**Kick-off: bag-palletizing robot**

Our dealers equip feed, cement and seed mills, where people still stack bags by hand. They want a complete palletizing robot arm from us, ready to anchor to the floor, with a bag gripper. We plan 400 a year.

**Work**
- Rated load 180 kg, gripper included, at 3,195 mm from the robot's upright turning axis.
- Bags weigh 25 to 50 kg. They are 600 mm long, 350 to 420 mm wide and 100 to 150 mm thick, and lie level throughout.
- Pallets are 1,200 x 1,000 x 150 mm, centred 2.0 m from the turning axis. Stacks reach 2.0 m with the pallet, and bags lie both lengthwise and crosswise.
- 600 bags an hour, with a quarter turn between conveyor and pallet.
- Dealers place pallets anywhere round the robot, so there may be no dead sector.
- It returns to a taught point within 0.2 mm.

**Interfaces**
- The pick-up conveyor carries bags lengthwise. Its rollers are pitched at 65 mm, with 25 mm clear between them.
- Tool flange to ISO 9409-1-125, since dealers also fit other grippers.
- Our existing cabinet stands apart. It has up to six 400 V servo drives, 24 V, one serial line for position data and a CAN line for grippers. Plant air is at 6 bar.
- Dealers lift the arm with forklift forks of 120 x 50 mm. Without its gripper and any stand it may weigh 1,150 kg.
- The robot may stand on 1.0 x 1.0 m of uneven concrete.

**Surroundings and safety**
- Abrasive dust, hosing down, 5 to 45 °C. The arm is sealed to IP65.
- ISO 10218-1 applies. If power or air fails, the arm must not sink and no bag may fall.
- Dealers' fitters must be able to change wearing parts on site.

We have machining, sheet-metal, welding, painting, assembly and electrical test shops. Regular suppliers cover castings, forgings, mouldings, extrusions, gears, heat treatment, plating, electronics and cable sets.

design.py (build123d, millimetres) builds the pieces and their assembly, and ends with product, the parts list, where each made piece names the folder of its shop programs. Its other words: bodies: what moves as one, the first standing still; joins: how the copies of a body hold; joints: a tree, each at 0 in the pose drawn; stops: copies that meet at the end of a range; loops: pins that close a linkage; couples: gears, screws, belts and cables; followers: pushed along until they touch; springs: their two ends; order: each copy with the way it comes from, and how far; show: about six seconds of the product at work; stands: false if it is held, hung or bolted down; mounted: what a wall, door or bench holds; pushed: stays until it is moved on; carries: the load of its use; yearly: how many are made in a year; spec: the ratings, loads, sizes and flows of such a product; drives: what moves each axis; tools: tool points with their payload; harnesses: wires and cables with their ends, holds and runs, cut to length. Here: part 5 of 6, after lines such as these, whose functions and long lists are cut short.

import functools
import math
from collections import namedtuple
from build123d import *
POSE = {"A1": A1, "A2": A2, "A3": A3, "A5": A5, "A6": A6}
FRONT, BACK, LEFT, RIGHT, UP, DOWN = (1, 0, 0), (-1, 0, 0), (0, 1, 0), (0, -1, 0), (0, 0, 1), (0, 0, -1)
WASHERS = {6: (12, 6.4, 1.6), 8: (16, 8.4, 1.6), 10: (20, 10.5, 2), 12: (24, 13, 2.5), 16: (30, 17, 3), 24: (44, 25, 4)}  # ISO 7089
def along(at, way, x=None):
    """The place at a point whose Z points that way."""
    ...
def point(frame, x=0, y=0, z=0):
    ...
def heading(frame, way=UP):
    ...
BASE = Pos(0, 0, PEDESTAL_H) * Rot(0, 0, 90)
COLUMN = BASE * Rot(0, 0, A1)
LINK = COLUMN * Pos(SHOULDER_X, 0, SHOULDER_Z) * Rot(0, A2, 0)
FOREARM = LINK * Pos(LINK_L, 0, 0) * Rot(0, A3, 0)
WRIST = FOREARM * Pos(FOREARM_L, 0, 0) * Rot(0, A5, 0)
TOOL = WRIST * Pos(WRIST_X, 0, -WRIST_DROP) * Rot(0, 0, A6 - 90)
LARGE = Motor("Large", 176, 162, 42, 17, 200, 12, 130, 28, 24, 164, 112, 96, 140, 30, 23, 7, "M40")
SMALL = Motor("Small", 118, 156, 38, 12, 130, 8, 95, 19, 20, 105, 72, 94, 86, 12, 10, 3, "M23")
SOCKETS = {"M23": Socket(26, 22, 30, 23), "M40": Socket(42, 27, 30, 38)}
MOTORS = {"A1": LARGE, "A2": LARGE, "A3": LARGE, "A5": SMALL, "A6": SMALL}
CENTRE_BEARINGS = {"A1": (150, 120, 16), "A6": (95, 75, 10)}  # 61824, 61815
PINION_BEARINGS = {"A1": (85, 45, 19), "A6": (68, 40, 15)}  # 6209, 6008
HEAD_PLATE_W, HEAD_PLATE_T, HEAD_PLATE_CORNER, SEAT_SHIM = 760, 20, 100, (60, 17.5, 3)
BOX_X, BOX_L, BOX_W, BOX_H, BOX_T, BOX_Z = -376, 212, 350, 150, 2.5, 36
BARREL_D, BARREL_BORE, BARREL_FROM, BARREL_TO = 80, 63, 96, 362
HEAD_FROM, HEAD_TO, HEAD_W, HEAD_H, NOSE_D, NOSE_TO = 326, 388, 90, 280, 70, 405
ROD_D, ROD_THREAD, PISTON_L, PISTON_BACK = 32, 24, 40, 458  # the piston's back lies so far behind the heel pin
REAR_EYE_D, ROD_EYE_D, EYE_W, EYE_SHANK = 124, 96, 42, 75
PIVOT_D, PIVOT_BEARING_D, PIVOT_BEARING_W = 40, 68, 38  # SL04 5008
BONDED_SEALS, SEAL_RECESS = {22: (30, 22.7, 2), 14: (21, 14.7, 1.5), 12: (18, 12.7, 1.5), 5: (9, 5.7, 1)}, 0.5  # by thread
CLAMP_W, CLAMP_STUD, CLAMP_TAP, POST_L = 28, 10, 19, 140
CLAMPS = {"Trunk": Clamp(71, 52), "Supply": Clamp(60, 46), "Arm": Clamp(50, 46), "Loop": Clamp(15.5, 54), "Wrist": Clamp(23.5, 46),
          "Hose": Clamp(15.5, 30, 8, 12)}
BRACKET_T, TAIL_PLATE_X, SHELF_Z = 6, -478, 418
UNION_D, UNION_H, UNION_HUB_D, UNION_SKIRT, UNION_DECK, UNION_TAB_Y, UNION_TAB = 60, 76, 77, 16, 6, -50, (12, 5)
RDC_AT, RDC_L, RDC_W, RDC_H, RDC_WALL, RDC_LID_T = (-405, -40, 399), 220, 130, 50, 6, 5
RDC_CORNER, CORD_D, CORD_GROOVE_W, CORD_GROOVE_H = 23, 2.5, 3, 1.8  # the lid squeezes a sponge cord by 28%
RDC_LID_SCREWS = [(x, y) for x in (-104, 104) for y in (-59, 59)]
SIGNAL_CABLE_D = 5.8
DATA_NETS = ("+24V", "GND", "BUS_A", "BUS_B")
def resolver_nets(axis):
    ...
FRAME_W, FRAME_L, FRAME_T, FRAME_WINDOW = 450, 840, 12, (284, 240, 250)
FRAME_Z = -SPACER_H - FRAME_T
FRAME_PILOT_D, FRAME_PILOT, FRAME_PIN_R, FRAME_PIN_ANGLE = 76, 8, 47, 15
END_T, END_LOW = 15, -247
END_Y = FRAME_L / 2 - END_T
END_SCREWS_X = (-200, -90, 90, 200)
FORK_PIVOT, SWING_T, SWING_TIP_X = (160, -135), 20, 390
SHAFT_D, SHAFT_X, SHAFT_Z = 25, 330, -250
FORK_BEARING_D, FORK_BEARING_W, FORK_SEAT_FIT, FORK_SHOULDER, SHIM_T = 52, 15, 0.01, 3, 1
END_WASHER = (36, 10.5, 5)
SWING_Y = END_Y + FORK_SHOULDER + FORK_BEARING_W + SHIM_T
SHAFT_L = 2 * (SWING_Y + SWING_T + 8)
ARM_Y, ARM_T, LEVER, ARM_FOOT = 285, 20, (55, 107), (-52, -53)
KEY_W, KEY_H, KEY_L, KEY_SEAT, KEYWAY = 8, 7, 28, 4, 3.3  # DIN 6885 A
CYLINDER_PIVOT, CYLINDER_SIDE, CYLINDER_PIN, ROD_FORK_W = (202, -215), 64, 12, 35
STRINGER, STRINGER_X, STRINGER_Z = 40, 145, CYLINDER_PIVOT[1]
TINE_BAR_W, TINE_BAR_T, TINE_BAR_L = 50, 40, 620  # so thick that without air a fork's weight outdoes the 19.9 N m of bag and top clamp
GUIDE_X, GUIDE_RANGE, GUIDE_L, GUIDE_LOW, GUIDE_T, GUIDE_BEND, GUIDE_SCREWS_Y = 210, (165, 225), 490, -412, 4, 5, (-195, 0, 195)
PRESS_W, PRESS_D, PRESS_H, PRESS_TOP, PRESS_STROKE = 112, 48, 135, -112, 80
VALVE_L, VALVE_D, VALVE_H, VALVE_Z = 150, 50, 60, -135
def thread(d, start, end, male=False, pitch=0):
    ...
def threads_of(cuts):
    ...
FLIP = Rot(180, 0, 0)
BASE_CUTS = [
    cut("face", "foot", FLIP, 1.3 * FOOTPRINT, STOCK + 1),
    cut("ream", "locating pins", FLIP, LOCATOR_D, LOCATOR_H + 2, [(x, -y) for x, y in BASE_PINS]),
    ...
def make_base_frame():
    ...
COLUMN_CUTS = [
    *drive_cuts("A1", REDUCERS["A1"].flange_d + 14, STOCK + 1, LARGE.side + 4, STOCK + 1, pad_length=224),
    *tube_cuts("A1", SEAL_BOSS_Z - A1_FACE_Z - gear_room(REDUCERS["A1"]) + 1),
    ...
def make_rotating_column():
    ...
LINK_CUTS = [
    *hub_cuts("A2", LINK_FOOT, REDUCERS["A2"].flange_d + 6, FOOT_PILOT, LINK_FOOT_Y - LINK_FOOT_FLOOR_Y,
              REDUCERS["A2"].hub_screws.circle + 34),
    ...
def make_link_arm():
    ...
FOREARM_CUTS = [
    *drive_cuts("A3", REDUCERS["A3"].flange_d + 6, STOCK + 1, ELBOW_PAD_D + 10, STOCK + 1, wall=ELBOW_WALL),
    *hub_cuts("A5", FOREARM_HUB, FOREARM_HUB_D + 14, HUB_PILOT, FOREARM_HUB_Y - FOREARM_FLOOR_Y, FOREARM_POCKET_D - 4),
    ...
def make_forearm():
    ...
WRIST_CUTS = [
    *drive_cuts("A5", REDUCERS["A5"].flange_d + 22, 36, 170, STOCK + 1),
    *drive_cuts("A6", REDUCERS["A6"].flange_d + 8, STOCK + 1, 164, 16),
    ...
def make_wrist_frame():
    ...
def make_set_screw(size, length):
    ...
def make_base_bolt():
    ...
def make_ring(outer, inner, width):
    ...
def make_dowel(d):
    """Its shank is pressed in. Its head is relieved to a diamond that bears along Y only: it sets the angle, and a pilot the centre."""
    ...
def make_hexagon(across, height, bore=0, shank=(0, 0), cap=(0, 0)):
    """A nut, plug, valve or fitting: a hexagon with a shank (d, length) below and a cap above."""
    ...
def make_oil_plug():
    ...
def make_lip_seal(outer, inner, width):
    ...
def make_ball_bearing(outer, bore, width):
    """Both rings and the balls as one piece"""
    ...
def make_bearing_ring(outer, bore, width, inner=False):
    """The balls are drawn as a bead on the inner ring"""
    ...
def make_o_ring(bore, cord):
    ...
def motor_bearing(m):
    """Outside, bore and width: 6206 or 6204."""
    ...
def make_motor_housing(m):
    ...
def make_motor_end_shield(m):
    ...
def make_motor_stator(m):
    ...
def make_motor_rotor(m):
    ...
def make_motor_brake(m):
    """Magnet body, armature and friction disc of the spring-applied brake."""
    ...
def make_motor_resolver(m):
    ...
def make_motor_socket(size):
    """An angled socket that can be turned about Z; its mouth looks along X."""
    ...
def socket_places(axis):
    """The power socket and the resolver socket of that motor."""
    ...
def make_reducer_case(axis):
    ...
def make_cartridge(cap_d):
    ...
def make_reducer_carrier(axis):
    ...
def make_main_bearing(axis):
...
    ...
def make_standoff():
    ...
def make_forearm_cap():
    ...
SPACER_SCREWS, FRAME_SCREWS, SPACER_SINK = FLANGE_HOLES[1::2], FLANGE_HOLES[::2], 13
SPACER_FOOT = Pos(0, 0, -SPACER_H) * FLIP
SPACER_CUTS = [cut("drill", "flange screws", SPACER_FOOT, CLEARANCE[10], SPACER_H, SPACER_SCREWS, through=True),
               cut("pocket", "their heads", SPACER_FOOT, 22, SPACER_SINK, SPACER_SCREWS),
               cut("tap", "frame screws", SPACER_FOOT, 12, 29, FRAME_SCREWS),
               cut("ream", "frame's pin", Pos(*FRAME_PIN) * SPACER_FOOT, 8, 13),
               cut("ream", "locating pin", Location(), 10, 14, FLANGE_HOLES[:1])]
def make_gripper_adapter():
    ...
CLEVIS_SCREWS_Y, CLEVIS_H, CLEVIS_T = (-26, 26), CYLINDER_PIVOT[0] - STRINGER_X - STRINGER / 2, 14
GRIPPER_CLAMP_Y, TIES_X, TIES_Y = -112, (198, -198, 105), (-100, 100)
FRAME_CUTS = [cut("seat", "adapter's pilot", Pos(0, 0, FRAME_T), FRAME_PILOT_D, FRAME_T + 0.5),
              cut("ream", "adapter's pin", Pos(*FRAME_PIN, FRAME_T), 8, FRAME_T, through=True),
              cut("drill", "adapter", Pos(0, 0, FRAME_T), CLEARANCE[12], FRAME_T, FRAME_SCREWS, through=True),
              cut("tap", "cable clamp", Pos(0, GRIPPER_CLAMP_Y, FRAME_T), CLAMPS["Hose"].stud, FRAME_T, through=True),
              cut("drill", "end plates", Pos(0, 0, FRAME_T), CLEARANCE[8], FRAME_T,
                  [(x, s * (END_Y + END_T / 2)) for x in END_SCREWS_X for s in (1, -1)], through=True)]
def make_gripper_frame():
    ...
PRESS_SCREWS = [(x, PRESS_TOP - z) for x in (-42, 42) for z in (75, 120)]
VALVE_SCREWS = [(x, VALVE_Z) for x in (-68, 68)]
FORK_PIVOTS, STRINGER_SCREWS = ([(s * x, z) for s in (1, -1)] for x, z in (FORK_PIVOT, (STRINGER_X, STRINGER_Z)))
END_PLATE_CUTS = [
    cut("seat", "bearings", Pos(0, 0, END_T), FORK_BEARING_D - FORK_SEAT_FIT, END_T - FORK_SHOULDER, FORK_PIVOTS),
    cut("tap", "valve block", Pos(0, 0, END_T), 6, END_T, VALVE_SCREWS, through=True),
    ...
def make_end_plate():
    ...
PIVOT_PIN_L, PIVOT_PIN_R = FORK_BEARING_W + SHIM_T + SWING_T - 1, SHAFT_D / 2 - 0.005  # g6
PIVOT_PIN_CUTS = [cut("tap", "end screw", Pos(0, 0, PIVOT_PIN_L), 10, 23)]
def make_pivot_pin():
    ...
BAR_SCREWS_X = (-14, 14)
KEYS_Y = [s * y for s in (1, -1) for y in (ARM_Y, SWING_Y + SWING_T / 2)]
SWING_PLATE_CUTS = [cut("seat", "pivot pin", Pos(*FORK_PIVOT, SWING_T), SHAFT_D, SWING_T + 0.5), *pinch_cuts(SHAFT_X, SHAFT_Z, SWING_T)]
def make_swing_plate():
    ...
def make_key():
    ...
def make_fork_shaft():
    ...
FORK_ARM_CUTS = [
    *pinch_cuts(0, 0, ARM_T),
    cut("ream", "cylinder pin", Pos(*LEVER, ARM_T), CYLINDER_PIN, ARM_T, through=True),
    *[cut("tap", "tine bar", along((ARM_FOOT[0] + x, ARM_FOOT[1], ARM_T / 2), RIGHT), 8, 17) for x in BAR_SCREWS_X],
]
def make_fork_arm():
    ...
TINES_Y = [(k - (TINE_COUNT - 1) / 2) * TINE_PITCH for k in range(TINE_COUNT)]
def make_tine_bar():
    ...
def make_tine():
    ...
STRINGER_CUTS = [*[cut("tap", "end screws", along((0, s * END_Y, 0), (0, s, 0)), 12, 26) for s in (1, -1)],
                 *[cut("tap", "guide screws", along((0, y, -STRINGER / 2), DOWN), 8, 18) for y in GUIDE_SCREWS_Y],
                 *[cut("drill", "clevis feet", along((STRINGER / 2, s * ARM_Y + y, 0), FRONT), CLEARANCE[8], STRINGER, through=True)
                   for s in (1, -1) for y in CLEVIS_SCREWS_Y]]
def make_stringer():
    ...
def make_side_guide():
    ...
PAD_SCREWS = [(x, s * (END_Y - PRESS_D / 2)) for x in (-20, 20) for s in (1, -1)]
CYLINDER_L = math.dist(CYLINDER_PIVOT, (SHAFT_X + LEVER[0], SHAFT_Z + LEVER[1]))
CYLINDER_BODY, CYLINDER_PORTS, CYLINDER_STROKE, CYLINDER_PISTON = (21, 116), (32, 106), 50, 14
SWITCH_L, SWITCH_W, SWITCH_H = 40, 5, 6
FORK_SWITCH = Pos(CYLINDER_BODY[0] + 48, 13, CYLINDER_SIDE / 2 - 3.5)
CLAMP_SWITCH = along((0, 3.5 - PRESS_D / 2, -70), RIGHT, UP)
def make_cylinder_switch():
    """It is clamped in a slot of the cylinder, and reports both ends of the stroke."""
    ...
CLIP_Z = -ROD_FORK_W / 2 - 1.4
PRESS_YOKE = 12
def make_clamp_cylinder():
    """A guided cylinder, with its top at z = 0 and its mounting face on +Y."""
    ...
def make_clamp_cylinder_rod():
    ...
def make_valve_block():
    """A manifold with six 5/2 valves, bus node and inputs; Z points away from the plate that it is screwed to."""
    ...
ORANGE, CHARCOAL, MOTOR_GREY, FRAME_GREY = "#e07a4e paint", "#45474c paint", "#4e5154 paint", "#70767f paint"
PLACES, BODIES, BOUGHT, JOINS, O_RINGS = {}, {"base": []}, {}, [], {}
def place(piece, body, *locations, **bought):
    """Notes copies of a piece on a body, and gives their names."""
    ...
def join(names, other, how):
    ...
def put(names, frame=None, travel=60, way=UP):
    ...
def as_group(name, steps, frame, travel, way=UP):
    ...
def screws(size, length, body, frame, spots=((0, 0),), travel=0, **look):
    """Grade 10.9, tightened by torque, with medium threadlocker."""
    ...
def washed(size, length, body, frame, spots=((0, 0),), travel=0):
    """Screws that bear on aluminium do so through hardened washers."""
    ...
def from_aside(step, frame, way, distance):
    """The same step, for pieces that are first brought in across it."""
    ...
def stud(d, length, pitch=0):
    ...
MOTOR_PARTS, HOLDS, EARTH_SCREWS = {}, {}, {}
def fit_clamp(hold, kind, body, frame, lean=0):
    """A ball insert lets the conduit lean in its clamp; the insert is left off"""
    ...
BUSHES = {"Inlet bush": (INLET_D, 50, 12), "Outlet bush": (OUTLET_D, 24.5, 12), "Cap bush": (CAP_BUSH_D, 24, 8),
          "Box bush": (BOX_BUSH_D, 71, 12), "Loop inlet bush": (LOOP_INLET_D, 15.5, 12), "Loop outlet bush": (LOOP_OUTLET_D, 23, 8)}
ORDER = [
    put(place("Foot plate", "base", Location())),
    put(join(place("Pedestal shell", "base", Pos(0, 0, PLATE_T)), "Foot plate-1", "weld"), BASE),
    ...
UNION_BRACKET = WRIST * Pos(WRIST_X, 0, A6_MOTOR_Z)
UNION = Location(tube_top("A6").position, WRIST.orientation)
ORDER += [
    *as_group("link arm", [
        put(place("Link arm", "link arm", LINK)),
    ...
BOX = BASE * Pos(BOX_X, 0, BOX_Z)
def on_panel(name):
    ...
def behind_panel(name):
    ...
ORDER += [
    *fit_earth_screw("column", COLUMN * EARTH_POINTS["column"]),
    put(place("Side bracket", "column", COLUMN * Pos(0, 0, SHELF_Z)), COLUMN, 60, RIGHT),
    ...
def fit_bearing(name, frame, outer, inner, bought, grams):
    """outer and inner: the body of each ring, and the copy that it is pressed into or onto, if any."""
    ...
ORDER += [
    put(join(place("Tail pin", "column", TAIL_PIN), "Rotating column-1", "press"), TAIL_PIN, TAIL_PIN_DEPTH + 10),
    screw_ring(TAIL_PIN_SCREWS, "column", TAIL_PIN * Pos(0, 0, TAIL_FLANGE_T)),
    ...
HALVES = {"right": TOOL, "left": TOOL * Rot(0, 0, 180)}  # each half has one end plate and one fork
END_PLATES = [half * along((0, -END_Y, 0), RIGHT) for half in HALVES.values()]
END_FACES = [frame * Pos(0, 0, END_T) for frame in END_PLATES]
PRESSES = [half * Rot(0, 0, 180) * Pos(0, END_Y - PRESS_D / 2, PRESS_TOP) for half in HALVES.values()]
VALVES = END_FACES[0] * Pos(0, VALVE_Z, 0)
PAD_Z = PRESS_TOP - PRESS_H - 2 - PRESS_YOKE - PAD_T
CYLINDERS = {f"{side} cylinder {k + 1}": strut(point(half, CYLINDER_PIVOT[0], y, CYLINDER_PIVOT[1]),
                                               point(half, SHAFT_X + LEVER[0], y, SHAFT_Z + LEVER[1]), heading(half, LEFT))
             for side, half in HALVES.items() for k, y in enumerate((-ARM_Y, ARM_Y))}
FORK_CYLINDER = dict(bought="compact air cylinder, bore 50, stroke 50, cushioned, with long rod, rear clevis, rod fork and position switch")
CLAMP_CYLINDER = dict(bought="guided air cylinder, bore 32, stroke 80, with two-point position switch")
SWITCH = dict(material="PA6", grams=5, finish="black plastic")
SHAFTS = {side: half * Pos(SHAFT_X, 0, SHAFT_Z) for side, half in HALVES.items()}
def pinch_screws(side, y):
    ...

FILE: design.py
def build_fork(side):
    body, shaft = f"{side} fork", SHAFTS[side]
    bar_at = shaft * Pos(ARM_FOOT[0], 0, ARM_FOOT[1])
    bar, rod = place("Tine bar", body, bar_at), place("Fork shaft", body, shaft)
    keys = place("Shaft key", body, *[shaft * Pos(0, y, SHAFT_D / 2 - KEY_SEAT) for y in KEYS_Y], material="steel", grams=12, finish="steel",
                 bought=f"parallel key DIN 6885 A {KEY_W}x{KEY_H}x{KEY_L}")
    return as_group(body, [
        put(bar),
        put(join(place("Tine", body, *[bar_at * Pos(0, y, 0) for y in TINES_Y]), bar[0], "weld"), shaft, TINE_BAR_T + 18, DOWN),
        put(join(place("Fork arm", body, *[shaft * along((0, y + ARM_T / 2, 0), RIGHT) for y in (-ARM_Y, ARM_Y)]), rod[0], "clamp"), shaft, 20),
        screws(8, 55, body, bar_at * Pos(0, 0, -TINE_BAR_T) * FLIP, [(x, y) for x in BAR_SCREWS_X for y in (-ARM_Y, ARM_Y)]),
        *as_group(f"{side} shaft", [put(rod), put(join(keys, rod[0], "press"), shaft, 15)], shaft, SHAFT_L, LEFT),
        *pinch_screws(side, ARM_Y),
    ], shaft, 400, FRONT)


def fit_swing_plate(side, way):
    """Bearing, pivot pin, shim and swing plate at one end of a fork."""
    body, half = f"{side} fork", HALVES[side]
    pivot = half * along((FORK_PIVOT[0], way[1] * (END_Y + FORK_SHOULDER), FORK_PIVOT[1]), way)
    end, pin = pivot * Pos(0, 0, FORK_BEARING_W + SHIM_T + SWING_T), place("Pivot pin", body, pivot)
    end_plate = f"End plate-{1 if (side == 'right') == (way == RIGHT) else 2}"
    return [
        fit_bearing("Fork bearing", pivot, ("gripper", end_plate), (body, None), "sealed ball bearing 6205-2RS C3, 25x52x15", 64),
        put(pin, pivot, PIVOT_PIN_L + 5, DOWN),
        put(place("Shim", body, pivot * Pos(0, 0, FORK_BEARING_W), bought="shim ring 25x32x1", material="steel", grams=2, finish="steel"),
            pivot, 20),
        put(join(place("Swing plate", body, half * along((0, SWING_Y + SWING_T if way == LEFT else -SWING_Y, 0), RIGHT)),
                 f"Fork shaft-{list(HALVES).index(side) + 1}", "clamp"), pivot, 35),
        put(place("Shaft washer", body, end, bought="hardened shaft end washer {1}x{0}x{2}".format(*END_WASHER), material="steel", grams=36,
                  finish="zinc steel"), end, 20),
        screws(10, 25, body, end * Pos(0, 0, END_WASHER[2])),
    ]


def hang_fork(side):
    return [*fit_swing_plate(side, RIGHT), *fit_swing_plate(side, LEFT), *pinch_screws(side, SWING_Y + SWING_T / 2)]


def fit_fork_cylinder(number, name):
    """The cylinders beside the valve terminal carry the switches."""
    frame, side = CYLINDERS[name], name.split()[0]
    half, y = HALVES[side], (-ARM_Y, ARM_Y)[number % 2]
    pin = frame * along((CYLINDER_L, 0, 0), LEFT if y < 0 else RIGHT)
    tapped = [thread(8, (-CLEVIS_H, v, 0), (CLEVIS_T - CLEVIS_H, v, 0)) for v in CLEVIS_SCREWS_Y]
    parts = [*place("Clevis foot", "gripper", half * Pos(CYLINDER_PIVOT[0], y, CYLINDER_PIVOT[1]), **FORK_CYLINDER, material="aluminium",
                    grams=180, finish="aluminium", threads=tapped),
             *place("Fork cylinder", name, frame, **FORK_CYLINDER, material="aluminium", grams=680, finish="#a5a29b paint"),
             *place("Fork cylinder rod", name + " rod", frame * Pos(CYLINDER_L, 0, 0), **FORK_CYLINDER, material="steel", grams=330,
                    finish="chrome")]
    if number in (0, 3):
        parts += place("Fork switch", name, frame * FORK_SWITCH, **FORK_CYLINDER, **SWITCH)
    return [put(parts, half, 200, FRONT),
            *washed(8, 55, "gripper", half * along((STRINGER_X - STRINGER / 2, y, STRINGER_Z), BACK), [(0, v) for v in CLEVIS_SCREWS_Y]),
            put(place("Clevis pin", name + " rod", pin, bought="grooved clevis pin 12x40", material="steel", grams=41, finish="zinc steel"),
                pin, 43),
            put(place("Clevis clip", name + " rod", pin * Pos(0, 0, CLIP_Z), bought="DIN6799 9"), pin, 18, BACK)]


def fit_clamp_cylinder(frame):
    parts = [*place("Clamp cylinder", "gripper", frame, **CLAMP_CYLINDER, material="aluminium", grams=1500, finish="aluminium",
                    threads=[thread(8, (x, PRESS_D / 2, z - PRESS_TOP), (x, PRESS_D / 2 - 18, z - PRESS_TOP)) for x, z in PRESS_SCREWS]),
             *place("Clamp cylinder rod", "top clamp", frame, **CLAMP_CYLINDER, material="steel", grams=900, finish="chrome",
                    threads=[thread(8, (x, 0, -PRESS_H - 2 - PRESS_YOKE), (x, 0, -PRESS_H - 2)) for x, _ in PAD_SCREWS[::2]])]
    if frame is PRESSES[0]:
        parts += place("Clamp switch", "gripper", frame * CLAMP_SWITCH, **CLAMP_CYLINDER, **SWITCH)
    return put(parts, TOOL, 160, DOWN)


CYLINDER_STEPS = [fit_fork_cylinder(number, name) for number, name in enumerate(CYLINDERS)]
FRAME_TOP, BOX_TOP = TOOL * Pos(0, 0, FRAME_Z + FRAME_T), BOX * Pos(0, 0, BOX_LID_Z + BOX_LID_T)
ORDER += [
    put(join(place("Flange pin", "gripper", TOOL * Pos(*FLANGE_HOLES[0]) * FLIP, bought="diamond locating pin 10x20, hardened",
                   material="steel", grams=10, finish="steel"), "Tool flange-1", "press"), TOOL, 20, DOWN),
    put(place("Gripper adapter", "gripper", TOOL), TOOL, 20, DOWN),
    *washed(10, 90, "gripper", TOOL * SPACER_FOOT * Pos(0, 0, -SPACER_SINK), SPACER_SCREWS),
    put(join(place("Frame pin", "gripper", TOOL * Rot(0, 0, FRAME_PIN_ANGLE) * Pos(FRAME_PIN_R, 0) * SPACER_FOOT,
                   bought="diamond locating pin 8x20, hardened", material="steel", grams=6, finish="steel"), "Gripper adapter-1", "press"),
        TOOL, 20, DOWN),
    *as_group("gripper", [
        put(place("Gripper frame", "gripper", TOOL * Pos(0, 0, FRAME_Z))),
        put(place("End plate", "gripper", *END_PLATES), TOOL, 40, DOWN),
        *washed(8, 30, "gripper", FRAME_TOP, [(x, s * (END_Y + END_T / 2)) for s in (1, -1) for x in END_SCREWS_X]),
        put(place("Stringer", "gripper", *[half * Pos(STRINGER_X, 0, STRINGER_Z) for half in HALVES.values()]), TOOL, 70, DOWN),
        *[step for face in END_FACES for step in washed(12, 40, "gripper", face, STRINGER_SCREWS)],
        *map(fit_clamp_cylinder, PRESSES),
        *[step for face in END_FACES for step in washed(8, 30, "gripper", face, PRESS_SCREWS)],
        put(place("Valve block", "gripper", VALVES, material="aluminium", grams=900, finish="#d8d6cf paint",
                  bought="CANopen valve terminal: six 5/2 valves 24 V 1 W, eight inputs, pressure switch, two regulators, inlet check valve"),
            VALVES, 20),
        *washed(6, 40, "gripper", END_FACES[0] * Pos(0, 0, 28), VALVE_SCREWS),
        fit_clamp("gripper", "Hose", "gripper", TOOL * along((0, GRIPPER_CLAMP_Y, FRAME_Z), DOWN, RIGHT)),
        # a fixture holds each fork until its swing plates are on
        *[step for steps in CYLINDER_STEPS for step in steps[:3]],
        *[step for side in HALVES for step in build_fork(side)],
        *[step for steps in CYLINDER_STEPS for step in steps[3:]],
        *[step for side in HALVES for step in hang_fork(side)],
    ], TOOL, 40, DOWN),
    *washed(12, 40, "gripper", TOOL * Pos(0, 0, FRAME_Z) * FLIP, FRAME_SCREWS, 500),
    *[from_aside(put(place("Side guide", "gripper", half * Pos(GUIDE_X, 0, STRINGER_Z - STRINGER / 2) * FLIP), TOOL, 14, DOWN), TOOL, LEFT,
                 FRAME_L) for half in HALVES.values()],
    *washed(8, 20, "gripper", TOOL * Pos(0, 0, STRINGER_Z - STRINGER / 2 - GUIDE_T) * FLIP,
            [(s * STRINGER_X, y) for s in (1, -1) for y in GUIDE_SCREWS_Y], 300),
    from_aside(put(place("Clamp plate", "top clamp", TOOL * Pos(0, 0, PAD_Z)), TOOL, 40, DOWN), TOOL, LEFT, FRAME_L),
    *washed(8, 16, "top clamp", TOOL * Pos(0, 0, PAD_Z) * FLIP, PAD_SCREWS),
    put(place("Converter seal", "column", RDC * Pos(0, 0, RDC_H - CORD_GROOVE_H / 2), bought=f"EPDM sponge sealing cord {CORD_D} mm",
              material="rubber EPDM", grams=2, finish="black rubber"), RDC, 30),
    put(place("Converter lid", "column", RDC * Pos(0, 0, RDC_H)), RDC, 30),
    screws(5, 16, "column", RDC * Pos(0, 0, RDC_H + RDC_LID_T), RDC_LID_SCREWS),
    *[from_aside(put(place(piece, "base", BOX * Pos(0, 0, z)), BOX, 10), BOX, BACK, 300)
      for piece, z in (("Connector box gasket", BOX_H), ("Connector box lid", BOX_LID_Z))],
    screws(5, 12, "base", BOX_TOP, BOX_LID_SCREWS),
]

# ================================================================ wiring
# All rails come from the controller's cabinet through the sockets on the base:
#   400 V three-phase from one servo drive for each motor. The drives limit the RMS current to that of the motors' rated torque, and
#     the peaks to 2.5 times that for under a second: 23 A for A1 to A3 (4x10, M40 plugs) and 10 A for A5 and A6 (4x2.5, M23 plugs).
#     With all fifteen phases loaded in one conduit these cores bear 25 and 10.6 A; the mains fuses are in the cabinet
#   24 V, 1.2 A for each brake, in its motor's cable. The cabinet's stop circuit cuts the drives and lets the brakes close
#   24 V, 0.5 A and RS-485 for the converter board (4x0.34). It reads each motor's resolver and Pt1000 through four twisted
#     pairs (8x0.14), with a difference amplifier for each winding
#   24 V, 0.3 A for the gripper's six valves, 24 V, 0.2 A and CAN for their bus node (8x0.25), and air at 6 bar (8 mm hose). Without
#     current the valves keep the forks shut. The node reports the air pressure, each fork open or shut, and the top clamp up or,
#     with no bag under it, right down (4x0.14 from each switch)
#   Protective earth: the earth bar joins the connector's leading earth contact, the stud for the cell's 16 mm2 bonding lead, each
#     motor cable's earth core with its screen, and a 10 mm2 wire each to base frame, column, link arm and forearm. The wrist frame is
#     earthed through the bare flanges of its two motors
CORES = ("white", "brown", "green", "yellow", "grey", "pink", "blue", "red")
MOTOR_CABLES = {LARGE: (10, 18), SMALL: (2.5, 11.5)}  # mm2 of phases and earth, and the diameter with the brake's pair
BOND = "10 mm2 flex green-yellow"
EARTH_WAYS = ("column", "link arm", "forearm", *POSE, "contact", "base")
ENDS, CABLES, WIRES = {}, [], []


def mouth(on, by, frame, **more):
    return {"on": on, "by": by, "at": point(frame), "out": heading(frame), "row": heading(frame, FRONT), **more}


def cable(kind, start, end, nets, amps, colours=CORES, **more):
    return {"kind": f"{kind} screened torsion robot cable", "from": start, "to": end, **more,
            "cores": [[net, str(pin), str(pin), colour, load] for pin, (net, colour, load) in enumerate(zip(nets, colours, amps), 1)]}


def led(frame, *points):
    return [point(frame, *p) for p in points]


def breakout(frame, at, way):
    return {"at": point(frame, *at), "along": heading(frame, way)}


def earth_way(name):
    return mouth("Earth bar-1", "ferrule", behind_panel("earth") * Pos(0, -EARTH_WAYS_Y[EARTH_WAYS.index(name)], EARTH_BAR_W))


def earth_lug(body, out):
    screw, seat = EARTH_SCREWS[body]
    return {"on": screw, "by": "ring M8", "at": point(seat), "out": out, "row": heading(seat)}


for number, (axis, m) in enumerate(MOTORS.items()):
    for use, size, poles, socket, frame in zip(("power", "resolver"), (m.plug, "M23"), (6, 12), MOTOR_PARTS[axis][-2:], socket_places(axis)):
        ENDS[f"{axis} {use}"] = mouth(socket, f"{size} {poles}", frame * along((SOCKETS[size].reach, 0, SOCKETS[size].height), FRONT),
                                      keyed="labelled by axis")
    module = on_panel("motors") * Pos(0, 20 * (number - 2), -8) * FLIP
    ENDS[f"{axis} module"] = mouth("Motor connector-1", "screw", module, pitch=7, amps=40)
    ENDS[f"{axis} strip"] = {"by": "strip", **breakout(module, (0, 0, 80), UP)}
    ENDS[f"{axis} earth"] = earth_way(axis)
    ENDS[f"{axis} input"] = {"board": "Converter board-1", "ref": f"J{number + 2}", "keyed": "each lies behind its own gland",
                             "fitted_in_place": True}
    mm2, across = MOTOR_CABLES[m]
    nets = [f"{axis}_U", f"{axis}_V", "PE", f"{axis}_BRAKE", f"{axis}_BRAKE_0V", f"{axis}_W"]
    amps, sizes = (m.amps, m.amps, 0, 1.2, 1.2, m.amps), (mm2, mm2, mm2, 1, 1, mm2)
    colours = ("brown", "black", "green-yellow", "red", "blue", "grey")
    CABLES += [cable(f"4x{mm2} + 2x1", f"{axis} strip", f"{axis} power", nets, amps,
                     [f"{colour} {size} mm2" for colour, size in zip(colours, sizes)], d=across),
               cable("8x0.14 twisted-pair", f"{axis} input", f"{axis} resolver", resolver_nets(axis), [0.05] * 8, d=SIGNAL_CABLE_D)]
    terminals = ("module.1", "module.2", "earth.1", "module.4", "module.5", "module.3")
    WIRES += [[net, f"{axis} {terminal}", f"{axis} strip.{pin}", f"{size} mm2 flex 600 V {colour}", load]
              for pin, (net, terminal, size, colour, load) in enumerate(zip(nets, terminals, sizes, colours, amps), 1)]
for body, out in (("column", heading(COLUMN, DOWN)), ("link arm", heading(LINK, (-2, 1, 0))), ("forearm", heading(FOREARM, UP))):
    ENDS[f"{body} earth"], ENDS[f"{body} lug"] = earth_way(body), earth_lug(body, out)
    WIRES.append(["PE", f"{body} earth.1", f"{body} lug.1", BOND, 0])
VALVE_TOP = VALVES * along((0, VALVE_H / 2, 14), LEFT)
COUPLING = FOREARM * Pos(600, -46, 173) * Rot(0, 0, 3) * Rot(0, 2, 0)


def couplings(other, way):
    """The loop that flexes over the wrist is a wearing part, plugged in between the forearm's two clamps"""
    return {name: {"by": by, "at": point(COUPLING, 0, y), "out": heading(COUPLING, way), "body": "forearm", "mates": f"{other}.{name}"}
            for name, by, y in (("tool plug", "M12 8", 7), ("air plug", "fitting", -7))}


def tool_lines(start, end, air_start, air_end):
    nets = ("VALVE_24V", "VALVE_0V", "NODE_24V", "NODE_0V", "CAN_H", "CAN_L", "CAN_0V", "TOOL_FE")
    return [cable("8x0.25", start, end, nets, (0.3, 0.3, 0.2, 0.2, 0.05, 0.05, 0, 0)),
            {"kind": "black PU hose 8x5.5", "d": 8, "from": air_start, "to": air_end}]


ENDS.update({
    "data": mouth("Panel socket-1", "solder", on_panel("data") * Pos(0, 0, -14) * FLIP, pitch=3),
    "tool": mouth("Panel socket-2", "solder", on_panel("tool") * Pos(0, 0, -14) * FLIP, pitch=2),
    "air": mouth("Air bulkhead-1", "fitting", on_panel("air") * Pos(0, 0, -14) * FLIP),
    "bus": {"board": "Converter board-1", "ref": "J1", "out": heading(RDC, FRONT), "fitted_in_place": True},
    **couplings("Wrist loop", BACK),
})
CABLES += [cable("4x0.34", "data", "bus", DATA_NETS, (0.5, 0.5, 0.05, 0.05), d=SIGNAL_CABLE_D),
           *tool_lines("tool", "tool plug", "air", "air plug")]
HOLDS["converter"] = breakout(RDC, (RDC_L / 2 + 85, 0, 27), BACK)
HOLDS["shoulder"] = breakout(COLUMN, (20, 140, 495), (5, -1, -1))
TRUNK, SUPPLY, ARM = "conduit 54", "conduit 45", "conduit 38"
RUNS = [
    *[[f"{axis} module", 85, f"{axis} strip", length, "box"] for axis, length in zip(POSE, (135, 125, 123, 125, 135))],
    *[[f"{axis} earth", 95, f"{axis} strip"] for axis in POSE],
    *[[f"{body} earth", 220, "box"] for body in EARTH_WAYS[:3]],
    ["trunk", 170, "column lug"],
    ["window", 110, "link arm lug"],
    ["outlet", 125, "forearm lug"],
    *[[end, length, "box"] for end, length in (("data", 225), ("tool", 225), ("air", 255))],
    # through A1, and on to the motors and the converter on the column
    {"via": ["box", 1600, *led(BASE, (-130, 0, 80), (-30, 0, 120), (0, 0, 215), (-5, 0, 280), (-8, 0, 340), (-8, 0, 400)),
             *led(COLUMN, (-6, 0, 470), (-4, 0, 650), (-39, 17, 810), (-95, 49, 860), (-173, 110, 840), (-231, 160, 770), (-290, 185, 650)),
             "trunk"], "cover": TRUNK},
    *[["trunk", length, *led(COLUMN, (-355, 230, 440), (-300, 290, 470), (-265, 210, z)), f"A1 {use}"]
      for use, z, length in (("power", 540, 600), ("resolver", 580, 540))],
    {"via": ["trunk", 610, *led(COLUMN, (-350, 205, 440), (-280, 225, 425), (-205, 195, 515), (-100, 150, 545)), "shoulder"],
     "cover": "sleeve"},
    ["shoulder", 255, "A2 power"],
    ["shoulder", 260, *led(COLUMN, (170, 170, 520)), "A2 resolver"],
    {"via": ["trunk", 205, *led(COLUMN, (-390, 205, 420)), "converter"], "cover": "sleeve"},
    ["converter", 91, "data gland", 120, "bus"],
    *[["converter", length, f"{axis} gland", 110, f"{axis} input"] for axis, length in zip(POSE, (86, 83, 83, 86, 91))],
    # round the tail, through link arm and forearm to A3, A5 and A6
    {"via": ["trunk", 370, *led(COLUMN, (-410, 175, 440), (-500, 90, 435)), "Arm tail", 640,
             *led(COLUMN, (-470, -200, 445), (-320, -290, 455)), "Arm shelf",
             1720, *led(COLUMN, (120, -340, 510)), *led(LINK, (0, -317, 0), (400, -290, -20), (880, -280, -30), (1020, -290, -115)),
             "window",
             765, *led(LINK, (1290, -420, -150), (1360, -420, -150), (1370, -310, -190), (1270, -200, -235)), "inlet"], "cover": ARM},
    ["inlet", 112, "outlet"],
    ["outlet", 670, *led(FOREARM, (280, 160, -20), (220, 110, -170)), "A3 power"],
    ["outlet", 440, *led(FOREARM, (260, 165, -20), (170, 145, -140)), "A3 resolver"],
    {"via": ["inlet", 1110, *led(FOREARM, (340, -15, 50), (600, -50, 0), (1080, -110, 0)), "cap", 560,
             *led(WRIST, (30, -280, -15), (125, -260, -65), (138, -100, -72), (138, 20, -72)), "wrist"], "cover": "sleeve"},
    *[["wrist", length, *led(WRIST, (160, y - 20, -40), (175, y, 45)), f"A5 {use}"]
      for use, y, length in (("power", 188, 285), ("resolver", 230, 325))],
    *[["wrist", length, *led(WRIST, (165, 210, -45), (280, 285, z)), f"A6 {use}"]
      for use, z, length in (("power", 52, 455), ("resolver", 106, 490))],
    # the gripper's cable and hose: outside along both arms
    {"via": ["trunk", 455, *led(COLUMN, (-420, 180, 470), (-510, 90, 505)), "Supply tail", 610,
             *led(COLUMN, (-467, -250, 505), (-321, -380, 480)), "Supply shelf",
             720, *led(COLUMN, (150, -450, 520)), "link 1", 918, *led(LINK, (600, -448, 0)), "link 2",
             950, *led(LINK, (1220, -465, 0), (1320, -545, -40), (1360, -530, -130), (1300, -400, -260)), *led(FOREARM, (380, -160, 176)),
             "forearm 1"], "cover": SUPPLY},
    ["forearm 1", 65, "tool plug"],
    ["forearm 1", 102, "air plug"],
]
# The loop leaves the forearm along A5, so it keeps its shape and only twists, by 91 degrees each way. The lead below the rotary union
# turns with the gripper
UNION_PORT_Z = round(BRACKET_T + CLAMPS["Wrist"].height - math.dist(point(UNION), point(UNION_BRACKET)), 1)
WRIST_LOOP = {
    "name": "Wrist loop", "after": "Clamp plate-1", "cables": tool_lines("tool plug", "slip ring", "air plug", "union air"),
    "ends": {**couplings("Cable set", FRONT),
             **{name: mouth("Union stator-1", by, UNION * along((0, -UNION_D / 2, UNION_PORT_Z + z), RIGHT))
                for name, by, z in (("slip ring", "M12 8", 8), ("union air", "fitting", -10))}},
    "holds": {hold: HOLDS.pop(hold) for hold in ("forearm 2", "loop inlet", "loop outlet", "union")},
    "runs": [["tool plug", 62, "forearm 2"], ["air plug", 101, "forearm 2"],
             {"via": ["forearm 2", 225, "loop inlet", 440, *led(FOREARM, (940, -95, 0), (1100, -110, -35)), "loop outlet"], "cover": "sleeve"},
             {"via": ["loop outlet", 620, *led(WRIST, (20, -330, 20), (140, -385, 0), (265, -300, -15)), "union"], "cover": "conduit 17"},
             ["union", 76, "slip ring"], ["union", 120, "union air"]],
}
GRIPPER_LEAD = {
    "name": "Gripper lead", "after": "Clamp plate-1", "cables": tool_lines("slip ring", "valves", "union air", "valve air"),
    "ends": {"slip ring": mouth("Union rotor-1", "lead", UNION * Pos(0, 8, 0) * FLIP, pitch=1),
             "union air": mouth("Union rotor-1", "lead", UNION * Pos(0, -8, 0) * FLIP),
             "valves": mouth("Valve block-1", "M12 8", VALVE_TOP * Pos(-10, 0, 0)),
             "valve air": mouth("Valve block-1", "fitting", VALVE_TOP * Pos(10, 0, 0))},
    "holds": {"tube": breakout(UNION, (0, 0, -70), DOWN), "gripper": HOLDS.pop("gripper"),
              "frame end": breakout(TOOL, (0, -330, -5), (0, -2, 1))},
    "runs": [["slip ring", 72, "tube"], ["union air", 72, "tube"],
             {"via": ["tube", 355, *led(TOOL, (0, 0, -60)), "gripper", 265, *led(TOOL, (0, -220, -85)), "frame end"], "cover": "sleeve"},
             ["frame end", 135, "valves"], ["frame end", 160, "valve air"]],
}


def valve_ports(name, x):
    return {f"{name} valve {k}": mouth("Valve block-1", "fitting", VALVE_TOP * Pos(x, y, 0)) for k, y in enumerate((-6, 6))}


def switch_ends(switch, frame, x):
    return {"switch": mouth(switch, "lead", frame * along((SWITCH_L / 2 - 3, 0, SWITCH_H), (1, 0, 1), LEFT), pitch=1),
            "input": mouth("Valve block-1", "M8 4", VALVE_TOP * Pos(x, -24, 0), keyed="labelled by cylinder")}


def frame_ties(x):
    return {f"tie {k}": {"tie": "Gripper frame-1", **breakout(FRAME_TOP, (x, y, 9), LEFT)} for k, y in enumerate(TIES_Y)}


def cylinder_lines(name):
    """Two hoses to each cylinder of a pair, and the lead of its switch."""
    nets = ("NODE_24V", f"{name}_IN", "NODE_0V", f"{name}_OUT")
    return [*[{"kind": "black PU hose 6x4", "d": 6, "from": f"{end} valve {k}", "to": f"{end} port {k}"} for end in ("near", "far")
              for k in (0, 1)], {**cable("4x0.14", "switch", "input", nets, [0.02] * 4, ("brown", "white", "blue", "black")),
                                 "kind": "4x0.14 robot cable"}]


def fork_harness(side, s, near, far):
    """Hoses and lead run along the frame's top, and over its edge to the ports on the cylinders' inner sides."""
    frames = list(CYLINDERS.values())
    ends = {**valve_ports("near", 66 * s), **valve_ports("far", 48 * s),
            **switch_ends(f"Fork switch-{1 + (s < 0)}", frames[near - 1] * FORK_SWITCH, 47 * s)}
    for end, number, inward in (("near", near, s), ("far", far, -s)):
        for k, x in enumerate(CYLINDER_PORTS):
            ends[f"{end} port {k}"] = mouth(f"Fork cylinder-{number}", "fitting",
                                            frames[number - 1] * along((x, inward * CYLINDER_SIDE / 2, 0), (0, inward, 0)))
    runs = [*[[end, 415, "tie 0"] for end in ends if "valve" in end], ["input", 430, "tie 0"], ["tie 0", 200, "tie 1"],
            ["tie 0", 370, *led(TOOL, (245 * s, -50, -60), (300 * s, -170, -60)), "switch"]]
    for k in (0, 1):
        runs += [["tie 0", 330 + 20 * k, *led(TOOL, ((250 + 20 * k) * s, -50, -120)), f"near port {k}"],
                 ["tie 1", 235 + 5 * k, *led(TOOL, ((245 + 15 * k) * s, 165, -110)), f"far port {k}"]]
    return {"name": f"{side} fork", "ends": ends, "holds": frame_ties(TIES_X[s < 0]), "runs": runs, "cables": cylinder_lines(side.upper())}


def clamp_harness():
    ends = {**valve_ports("near", -30), **valve_ports("far", 30), **switch_ends("Clamp switch-1", PRESSES[0] * CLAMP_SWITCH, 28)}
    for end, number in (("near", 1), ("far", 2)):
        for k, z in enumerate((-20, -100)):
            ends[f"{end} port {k}"] = mouth(f"Clamp cylinder-{number}", "fitting", PRESSES[number - 1] * along((46, -PRESS_D / 2, z), RIGHT))
    lines = cylinder_lines("CLAMP")

    def part(name, cables, runs, holds):
        return {"name": name, "ends": {c[key]: ends[c[key]] for c in cables for key in ("from", "to")}, "holds": holds, "runs": runs,
                "cables": cables}

    return [part("Top clamp, near", lines[:2], [[f"near valve {k}", length, point(VALVE_TOP, -30, 50, 100), f"near port {k}"]
                                                for k, length in enumerate((280, 330))], {}),
            part("Top clamp, far", lines[2:4], [["tie 0", 200, "tie 1"], *[[f"far valve {k}", 400, "tie 0"] for k in (0, 1)],
                                                ["tie 1", 285, "far port 0"], ["tie 1", 320, "far port 1"]], frame_ties(TIES_X[2])),
            part("Top clamp switch", lines[4:], [["input", 260, point(VALVE_TOP, 28, 50, 100), "switch"]], {})]


def earth_lead(name, end, length):
    return {"name": f"Earth lead, {name}", "after": "Clamp plate-1", "ends": {"bar": earth_way(name), name: end},
            "runs": [["bar", length, name]], "wires": [["PE", "bar.1", f"{name}.1", BOND, 0]]}


HARNESSES = [
    {"name": "Cable set", "after": "Clamp plate-1", "ends": ENDS, "holds": HOLDS, "runs": RUNS, "cables": CABLES, "wires": WIRES},
    earth_lead("contact", mouth("Motor connector-1", "screw", on_panel("motors") * Pos(0, 52, -8) * FLIP), 130),
    earth_lead("base", earth_lug("base", heading(BASE, BACK)), 175),
    WRIST_LOOP,
    GRIPPER_LEAD,
    fork_harness("Right", 1, 1, 2),
    fork_harness("Left", -1, 4, 3),
    *clamp_harness(),
]


def copies(piece, shape):
    return [location * shape for location in PLACES[piece]]


def made(material, finish, cuts=(), threads=()):
    return {"material": material, "finish": finish, "threads": [*threads_of(cuts), *threads]}


IRON, CAST_ALUMINIUM, ALUMINIUM, SHEET_ALUMINIUM = "ductile iron", "aluminium A356", "aluminium 6061-T6", "aluminium 5052-H32"
MILD_STEEL, S355, TEMPERED, STAINLESS = "mild steel S235", "structural steel S355", "alloy steel 42CrMo4", "stainless steel 304"
C45, EPDM = "steel C45", "rubber EPDM"
EYE_THREAD = thread(ROD_THREAD, (0, 0, EYE_SHANK - STUD_L), (0, 0, EYE_SHANK), True, 2)
# The A356 castings are heat treated to T6 before they are machined, and 42CrMo4 is bought tempered
MADE = {
    "Foot plate": made(MILD_STEEL, CHARCOAL, FOOT_PLATE_CUTS),
    "Pedestal shell": made(MILD_STEEL, CHARCOAL),
    "Gusset": made(MILD_STEEL, CHARCOAL),
    "Head plate": made(MILD_STEEL, CHARCOAL),
    "Top plate": made(MILD_STEEL, CHARCOAL, TOP_PLATE_CUTS),
    "Base frame": made(IRON, CHARCOAL, BASE_CUTS),
    "Rotating column": made(IRON, ORANGE, COLUMN_CUTS),
    "Link arm": made(CAST_ALUMINIUM, ORANGE, LINK_CUTS),
    "Forearm": made(CAST_ALUMINIUM, ORANGE, FOREARM_CUTS),
    "Wrist frame": made(CAST_ALUMINIUM, ORANGE, WRIST_CUTS),
    "Forearm cap": made(SHEET_ALUMINIUM, ORANGE),
    "Stop dog": made(S355, ORANGE),
    "Stop lever": made(S355, CHARCOAL),
    "Stop cover": made(MILD_STEEL, CHARCOAL),
    "Lever pin": made(TEMPERED, "blackened steel"),
    "Notch pin": made(TEMPERED, "blackened steel"),
    "Cable tube": made(C45, "blackened steel"),
    "Wrist tube": made(C45, "blackened steel"),
    "Tool flange": made(TEMPERED, "blackened steel", FLANGE_CUTS),
    "Cartridge cap": made("acetal (POM)", "white plastic"),
    "Balancer barrel": made(S355, CHARCOAL, threads=[
        thread(BARREL_D, (0, 0, PILOT_FROM), (0, 0, HEAD_FROM - RUN_OUT), True, BARREL_PITCH),
        thread(BARREL_D, (0, 0, BARREL_FROM), (0, 0, BARREL_CAP_TO + LOCK_NUT_W + RUN_OUT), True, BARREL_PITCH)]),
    "Barrel cap": made(TEMPERED, "#6c6c6e paint", BARREL_CAP_CUTS, [
        EYE_THREAD, thread(BARREL_D, (0, 0, BARREL_CAP_TO), (0, 0, BARREL_CAP_FLOOR + RUN_OUT), False, BARREL_PITCH)]),
    "Balancer head": made(S355, CHARCOAL, HEAD_CUTS, [thread(BARREL_D, (HEAD_FROM, 0, 0), (PILOT_FROM, 0, 0), False, BARREL_PITCH)]),
    "Rear eye": made(S355, "#6c6c6e paint", REAR_EYE_CUTS),
    "Rod eye": made(TEMPERED, "#6c6c6e paint", ROD_EYE_CUTS),
    "Piston rod": made(TEMPERED, "chrome", threads=[
        EYE_THREAD, thread(ROD_THREAD, (0, 0, PISTON_FRONT + PISTON_STUD_L), (0, 0, PISTON_FRONT), True, 2)]),
    "Piston": made(C45, "steel", PISTON_CUTS),
    "Tail pin": made(TEMPERED, "blackened steel", TAIL_PIN_CUTS),
    "Heel pin": made(TEMPERED, "blackened steel", HEEL_PIN_CUTS),
    "Heel bush": made(TEMPERED, "blackened steel"),
    "Retaining washer": made(S355, "zinc steel"),
    "Connector box": made(MILD_STEEL, CHARCOAL, BOX_CUTS),
    "Connector box side": made(MILD_STEEL, CHARCOAL),
    "Connector box rim": made(MILD_STEEL, CHARCOAL, RIM_CUTS),
    "Connector box gasket": made(EPDM, "black rubber"),
    "Connector box lid": made(MILD_STEEL, CHARCOAL),
    "Tail bracket": made(S355, FRAME_GREY, TAIL_BRACKET_CUTS),
    "Side bracket": made(S355, CHARCOAL, SIDE_BRACKET_CUTS),
    "Union bracket": made(S355, CHARCOAL),
    "Clamp post": made("free-cutting steel 11SMnPb30", "zinc steel", POST_CUTS, stud(12, 16)),
    "Converter box": made(ALUMINIUM, CHARCOAL, RDC_BOX_CUTS),
    "Converter lid": made(SHEET_ALUMINIUM, CHARCOAL),
    "Converter board": made("FR4", "green plastic"),
    "Gripper adapter": made(ALUMINIUM, "aluminium", SPACER_CUTS),
    "Gripper frame": made(ALUMINIUM, FRAME_GREY, FRAME_CUTS),
    "End plate": made(ALUMINIUM, FRAME_GREY, END_PLATE_CUTS),
    "Stringer": made(ALUMINIUM, FRAME_GREY, STRINGER_CUTS),
    "Side guide": made(SHEET_ALUMINIUM, "aluminium"),
    "Clamp plate": made(SHEET_ALUMINIUM, "aluminium"),
    "Fork shaft": made(C45, "blackened steel"),
    "Pivot pin": made(C45, "blackened steel", PIVOT_PIN_CUTS),
    "Swing plate": made(ALUMINIUM, FRAME_GREY, SWING_PLATE_CUTS),
    "Fork arm": made(ALUMINIUM, FRAME_GREY, FORK_ARM_CUTS),
    "Tine bar": made(STAINLESS, "stainless steel"),
    "Tine": made(STAINLESS, "stainless steel"),  # cold-drawn rod, yield 350 MPa or more
}

if __name__ == "__main__":
    assembly = Compound(children=[
        *copies("Foot plate", make_foot_plate()),  # Foot plate
        *copies("Pedestal shell", make_pedestal_shell()),  # Pedestal shell
        *copies("Gusset", make_gusset()),  # Gusset
        *copies("Head plate", make_head_plate()),  # Head plate
        *copies("Seat shim", make_ring(*SEAT_SHIM)),  # Seat shim
        *copies("Top plate", make_top_plate()),  # Top plate
        *copies("Locating pin", make_locating_pin()),  # Locating pin
        *copies("Diamond pin", make_locating_pin(relieved=True)),  # Diamond pin
        *copies("Rotating column", make_rotating_column()),  # Rotating column
        *copies("A1 reducer case", make_reducer_case("A1")),  # A1 reducer case
        *copies("A1 reducer carrier", make_reducer_carrier("A1")),  # A1 reducer carrier
        *copies("A1 main bearing", make_main_bearing("A1")),  # A1 main bearing
        *copies("A1 cycloid disc", make_cycloid_disc("A1")),  # A1 cycloid disc
        *copies("A1 crankshaft", make_crankshaft("A1")),  # A1 crankshaft
        *copies("A1 spur gear", make_spur_gear("A1")),  # A1 spur gear
        *copies("A1 output seal", make_lip_seal(360, 330, 8)),  # A1 output seal
        *copies("A1 case O-ring", make_o_ring(*O_RINGS["A1 case"])),  # A1 case O-ring
        *copies("A1 centre gear", make_centre_gear("A1")),  # A1 centre gear
        *copies("A1 centre bearing", make_ball_bearing(*CENTRE_BEARINGS["A1"])),  # A1 centre bearing
        *copies("A1 tube seal", make_lip_seal(130.3, 110, 8)),  # A1 tube seal
        *copies("Capped cartridge", make_cartridge(18)),  # Capped cartridge
        *copies("Oil plug", make_oil_plug()),  # Oil plug
        *copies("Stop dog", make_stop_dog()),  # Stop dog
        *copies("Cable tube O-ring", make_o_ring(*O_RINGS["Cable tube"])),  # Cable tube O-ring
        *copies("Cable tube", make_cable_tube()),  # Cable tube
        *copies("Cable tube bush", make_end_bush("A1")),  # Cable tube bush
        *copies("Base frame", make_base_frame()),  # Base frame
        *copies("Notch pin", make_notch_pin()),  # Notch pin
        *copies("Base washer", make_ring(*WASHERS[24])),  # Base washer
        *copies("Base bolt", make_base_bolt()),  # Base bolt
        *copies("Lever pin", make_lever_pin()),  # Lever pin
        *copies("Stop lever", make_stop_lever()),  # Stop lever
        *copies("Stop cover", make_stop_cover()),  # Stop cover
        *copies("Washer M24", make_ring(*WASHERS[24])),  # Washer M24
        *copies("Buffer plate", make_buffer_plate()),  # Buffer plate
        *copies("Stop buffer", make_buffer()),  # Stop buffer
        *copies("Large motor housing", make_motor_housing(LARGE)),  # Large motor housing
        *copies("Large motor end shield", make_motor_end_shield(LARGE)),  # Large motor end shield
        *copies("Large motor stator", make_motor_stator(LARGE)),  # Large motor stator
        *copies("Large motor rotor", make_motor_rotor(LARGE)),  # Large motor rotor
        *copies("Large motor bearing", make_ball_bearing(*motor_bearing(LARGE))),  # Large motor bearing
        *copies("Large motor brake", make_motor_brake(LARGE)),  # Large motor brake
        *copies("Large motor resolver", make_motor_resolver(LARGE)),  # Large motor resolver
        *copies("Large motor socket", make_motor_socket(LARGE.plug)),  # Large motor socket
        *copies("Large motor feedback socket", make_motor_socket("M23")),  # Large motor feedback socket
        *copies("Large motor O-ring", make_o_ring(*O_RINGS["Large motor"])),  # Large motor O-ring
        *copies("A1 input gear", make_input_gear("A1")),  # A1 input gear
        *copies("A1 pinion bearing outer ring", make_bearing_ring(*PINION_BEARINGS["A1"])),  # A1 pinion bearing outer ring
        *copies("A1 pinion bearing inner ring", make_bearing_ring(*PINION_BEARINGS["A1"], inner=True)),  # A1 pinion bearing inner ring
        *copies("A2 reducer case", make_reducer_case("A2")),  # A2 reducer case
        *copies("A2 reducer carrier", make_reducer_carrier("A2")),  # A2 reducer carrier
        *copies("A2 main bearing", make_main_bearing("A2")),  # A2 main bearing
        *copies("A2 cycloid disc", make_cycloid_disc("A2")),  # A2 cycloid disc
        *copies("A2 crankshaft", make_crankshaft("A2")),  # A2 crankshaft
        *copies("A2 spur gear", make_spur_gear("A2")),  # A2 spur gear
        *copies("A2 output seal", make_lip_seal(304, 280, 8)),  # A2 output seal
        *copies("A2 case O-ring", make_o_ring(*O_RINGS["A2 case"])),  # A2 case O-ring
        *copies("A2 carrier O-ring", make_o_ring(*O_RINGS["A2 carrier"])),  # A2 carrier O-ring
        *copies("Zeroing cartridge", make_cartridge(16)),  # Zeroing cartridge
        *copies("Cartridge cap", make_cartridge_cap()),  # Cartridge cap
        *copies("A2 input gear", make_input_gear("A2")),  # A2 input gear
        *copies("Link arm", make_link_arm()),  # Link arm
        *copies("Heel bush", make_heel_bush()),  # Heel bush
        *copies("Washer M16", make_ring(*WASHERS[16])),  # Washer M16
        *copies("Forearm", make_forearm()),  # Forearm
        *copies("A3 reducer case", make_reducer_case("A3")),  # A3 reducer case
        *copies("A3 reducer carrier", make_reducer_carrier("A3")),  # A3 reducer carrier
        *copies("A3 main bearing", make_main_bearing("A3")),  # A3 main bearing
        *copies("A3 cycloid disc", make_cycloid_disc("A3")),  # A3 cycloid disc
        *copies("A3 crankshaft", make_crankshaft("A3")),  # A3 crankshaft
        *copies("A3 spur gear", make_spur_gear("A3")),  # A3 spur gear
        *copies("A3 output seal", make_lip_seal(236, 216, 8)),  # A3 output seal
        *copies("A3 case O-ring", make_o_ring(*O_RINGS["A3 case"])),  # A3 case O-ring
        *copies("A3 carrier O-ring", make_o_ring(*O_RINGS["A3 carrier"])),  # A3 carrier O-ring

        *copies("Inlet bush", make_bush(*BUSHES["Inlet bush"])),  # Inlet bush
        *copies("Outlet bush", make_bush(*BUSHES["Outlet bush"])),  # Outlet bush
        *copies("A3 input gear", make_input_gear("A3")),  # A3 input gear
        *copies("Wrist frame", make_wrist_frame()),  # Wrist frame
        *copies("A5 reducer case", make_reducer_case("A5")),  # A5 reducer case
        *copies("A5 reducer carrier", make_reducer_carrier("A5")),  # A5 reducer carrier
        *copies("A5 main bearing", make_main_bearing("A5")),  # A5 main bearing
        *copies("A5 cycloid disc", make_cycloid_disc("A5")),  # A5 cycloid disc
        *copies("A5 crankshaft", make_crankshaft("A5")),  # A5 crankshaft
        *copies("A5 spur gear", make_spur_gear("A5")),  # A5 spur gear
        *copies("A5 output seal", make_lip_seal(152, 136, 8)),  # A5 output seal
        *copies("A5 case O-ring", make_o_ring(*O_RINGS["A5 case"])),  # A5 case O-ring
        *copies("A5 carrier O-ring", make_o_ring(*O_RINGS["A5 carrier"])),  # A5 carrier O-ring
        *copies("A6 reducer case", make_reducer_case("A6")),  # A6 reducer case
        *copies("A6 reducer carrier", make_reducer_carrier("A6")),  # A6 reducer carrier
        *copies("A6 main bearing", make_main_bearing("A6")),  # A6 main bearing
        *copies("A6 cycloid disc", make_cycloid_disc("A6")),  # A6 cycloid disc
        *copies("A6 crankshaft", make_crankshaft("A6")),  # A6 crankshaft
        *copies("A6 spur gear", make_spur_gear("A6")),  # A6 spur gear
        *copies("A6 output seal", make_lip_seal(182, 166, 8)),  # A6 output seal
        *copies("A6 case O-ring", make_o_ring(*O_RINGS["A6 case"])),  # A6 case O-ring
        *copies("A6 centre gear", make_centre_gear("A6")),  # A6 centre gear
        *copies("A6 centre bearing", make_ball_bearing(*CENTRE_BEARINGS["A6"])),  # A6 centre bearing
        *copies("A6 tube seal", make_lip_seal(85.3, 65, 8)),  # A6 tube seal
        *copies("Wrist tube O-ring", make_o_ring(*O_RINGS["Wrist tube"])),  # Wrist tube O-ring
        *copies("Wrist tube", make_wrist_tube()),  # Wrist tube
        *copies("Union bracket", make_union_bracket()),  # Union bracket
        *copies("Union rotor", make_union_rotor()),  # Union rotor
        *copies("Union stator", make_union_stator()),  # Union stator
        *copies("Union set screw", make_set_screw(5, 6)),  # Union set screw
        *copies("Wrist clamp", make_clamp(CLAMPS["Wrist"])),  # Wrist clamp
        *copies("Loop inlet bush", make_bush(*BUSHES["Loop inlet bush"])),  # Loop inlet bush
        *copies("Loop outlet bush", make_bush(*BUSHES["Loop outlet bush"])),  # Loop outlet bush
        *copies("Tool flange", make_tool_flange()),  # Tool flange
        *copies("Washer M10", make_ring(*WASHERS[10])),  # Washer M10
        *copies("Small motor housing", make_motor_housing(SMALL)),  # Small motor housing
        *copies("Small motor end shield", make_motor_end_shield(SMALL)),  # Small motor end shield
        *copies("Small motor stator", make_motor_stator(SMALL)),  # Small motor stator
        *copies("Small motor rotor", make_motor_rotor(SMALL)),  # Small motor rotor
        *copies("Small motor bearing", make_ball_bearing(*motor_bearing(SMALL))),  # Small motor bearing
        *copies("Small motor brake", make_motor_brake(SMALL)),  # Small motor brake
        *copies("Small motor resolver", make_motor_resolver(SMALL)),  # Small motor resolver
        *copies("Small motor socket", make_motor_socket(SMALL.plug)),  # Small motor socket
        *copies("Small motor feedback socket", make_motor_socket("M23")),  # Small motor feedback socket
        *copies("Small motor O-ring", make_o_ring(*O_RINGS["Small motor"])),  # Small motor O-ring
        *copies("A5 input gear", make_input_gear("A5")),  # A5 input gear
        *copies("A6 input gear", make_input_gear("A6")),  # A6 input gear
        *copies("A6 pinion bearing outer ring", make_bearing_ring(*PINION_BEARINGS["A6"])),  # A6 pinion bearing outer ring
        *copies("A6 pinion bearing inner ring", make_bearing_ring(*PINION_BEARINGS["A6"], inner=True)),  # A6 pinion bearing inner ring
        *copies("Forearm cap", make_forearm_cap()),  # Forearm cap
        *copies("Cap bush", make_bush(*BUSHES["Cap bush"])),  # Cap bush
        *copies("Side bracket", make_side_bracket()),  # Side bracket
        *copies("Tail bracket", make_tail_bracket()),  # Tail bracket
        *copies("Weld nut", make_hexagon(17, 8, CLAMP_STUD)),  # Weld nut
        *copies("Supply clamp", make_clamp(CLAMPS["Supply"])),  # Supply clamp
        *copies("Clamp nut", make_hexagon(16, 8.4, CLAMP_STUD)),  # Clamp nut
        *copies("Arm clamp", make_clamp(CLAMPS["Arm"])),  # Arm clamp
        *copies("Converter box", make_converter_box()),  # Converter box
        *copies("Bonded seal M5", make_ring(*BONDED_SEALS[5])),  # Bonded seal M5
        *copies("Standoff", make_standoff()),  # Standoff
        *copies("Converter board", make_converter_board()),  # Converter board
        *copies("Converter gland", make_hexagon(14, 12, SIGNAL_CABLE_D, shank=(12, 6), cap=(12, 6))),  # Converter gland
        *copies("Trunk clamp", make_clamp(CLAMPS["Trunk"])),  # Trunk clamp
        *copies("Clamp post", make_clamp_post()),  # Clamp post
        *copies("Loop clamp", make_clamp(CLAMPS["Loop"])),  # Loop clamp
        *copies("Connector box", make_connector_box()),  # Connector box
        *copies("Connector box side", make_connector_box_side()),  # Connector box side
        *copies("Connector box rim", make_connector_box_rim()),  # Connector box rim
        *copies("Clinch nut M4", make_clinch_nut(4)),  # Clinch nut M4
        *copies("Box bush", make_bush(*BUSHES["Box bush"])),  # Box bush
        *copies("Motor connector", make_motor_connector()),  # Motor connector
        *copies("Panel socket", make_hexagon(26, 4, shank=(20, 14), cap=(23, 20))),  # Panel socket
        *copies("Air bulkhead", make_hexagon(24, 8, 8, shank=(20, 14), cap=(17, 8))),  # Air bulkhead
        *copies("Panel nut", make_hexagon(24, 4, 20)),  # Panel nut
        *copies("Earth bar", make_earth_bar()),  # Earth bar
        *copies("Serrated washer", make_ring(*SERRATED_WASHER)),  # Serrated washer
        *copies("Earth nut", make_hexagon(13, EARTH_NUT_H, 8)),  # Earth nut
        *copies("Tail pin", make_tail_pin()),  # Tail pin
        *copies("Balancer barrel", make_balancer_barrel()),  # Balancer barrel
        *copies("Barrel cap", make_barrel_cap()),  # Barrel cap
        *copies("Breather", make_hexagon(13, 4, shank=(10, 6), cap=(11, 4))),  # Breather
        *copies("Rear eye", make_rear_eye()),  # Rear eye
        *copies("Lock nut", make_lock_nut()),  # Lock nut
        *copies("Balancer head", make_balancer_head()),  # Balancer head
        *copies("Rod seal", make_ring(GLAND_D, ROD_D - 1.6, GLAND_L)),  # Rod seal
        *copies("Rod wiper", make_ring(WIPER_D + 0.2, ROD_D - 1, WIPER_L)),  # Rod wiper
        *copies("Barrel O-ring", make_o_ring(*O_RINGS["Barrel"])),  # Barrel O-ring
        *copies("Piston rod", make_piston_rod()),  # Piston rod
        *copies("Piston", make_piston()),  # Piston
        *copies("Piston seal", make_ring(BARREL_BORE + 1.4, PISTON_SEAL_D, PISTON_SEAL_W)),  # Piston seal
        *copies("Guide ring", make_ring(BARREL_BORE - 0.06, GUIDE_RING_D, GUIDE_RING_W - 0.1)),  # Guide ring
        *copies("Bellows", make_bellows()),  # Bellows
        *copies("Rod eye", make_rod_eye()),  # Rod eye
        *copies("Set screw", make_set_screw(8, 8)),  # Set screw
        *copies("Grease nipple", make_hexagon(7, 3, shank=(6, 5), cap=(6.5, 7))),  # Grease nipple
        *copies("Bonded seal M22", make_ring(*BONDED_SEALS[22])),  # Bonded seal M22
        *copies("Bonded seal M14", make_ring(*BONDED_SEALS[14])),  # Bonded seal M14
        *copies("Bonded seal M12", make_ring(*BONDED_SEALS[12])),  # Bonded seal M12
        *copies("Accumulator", make_accumulator()),  # Accumulator
        *copies("Fill valve", make_hexagon(19, 8, shank=(14, 12), cap=(16, 18))),  # Fill valve
        *copies("Bursting disc", make_hexagon(19, 6, shank=(14, 12))),  # Bursting disc
        *copies("Pressure gauge", make_gauge()),  # Pressure gauge
        *copies("Pivot bearing outer ring", make_ring(PIVOT_BEARING_D, 54.06, PIVOT_BEARING_W)),  # Pivot bearing outer ring
        *copies("Pivot bearing inner ring", make_ring(54, PIVOT_D, PIVOT_BEARING_W)),  # Pivot bearing inner ring
        *copies("Eye circlip", make_circlip()),  # Eye circlip
        *copies("Retaining washer", make_retaining_washer()),  # Retaining washer
        *copies("Heel pin", make_heel_pin()),  # Heel pin
        *copies("Flange pin", make_dowel(10)),  # Flange pin
        *copies("Gripper adapter", make_gripper_adapter()),  # Gripper adapter
        *copies("Frame pin", make_dowel(8)),  # Frame pin
        *copies("Gripper frame", make_gripper_frame()),  # Gripper frame
        *copies("End plate", make_end_plate()),  # End plate
        *copies("Stringer", make_stringer()),  # Stringer
        *copies("Side guide", make_side_guide()),  # Side guide
        *copies("Tine bar", make_tine_bar()),  # Tine bar
        *copies("Tine", make_tine()),  # Tine
        *copies("Fork arm", make_fork_arm()),  # Fork arm
        *copies("Fork shaft", make_fork_shaft()),  # Fork shaft
        *copies("Shaft key", make_key()),  # Shaft key
        *copies("Pivot pin", make_pivot_pin()),  # Pivot pin
        *copies("Shim", make_ring(32, SHAFT_D + 0.1, SHIM_T)),  # Shim
        *copies("Swing plate", make_swing_plate()),  # Swing plate
        *copies("Clamp cylinder", make_clamp_cylinder()),  # Clamp cylinder
        *copies("Clamp cylinder rod", make_clamp_cylinder_rod()),  # Clamp cylinder rod
        *copies("Clamp switch", make_cylinder_switch()),  # Clamp switch
        *copies("Valve block", make_valve_block()),  # Valve block
        *copies("Hose clamp", make_clamp(CLAMPS["Hose"])),  # Hose clamp
        *copies("Fork bearing outer ring", make_ring(FORK_BEARING_D, 33.7, FORK_BEARING_W)),  # Fork bearing outer ring
        *copies("Fork bearing inner ring", make_ring(33.6, SHAFT_D, FORK_BEARING_W)),  # Fork bearing inner ring
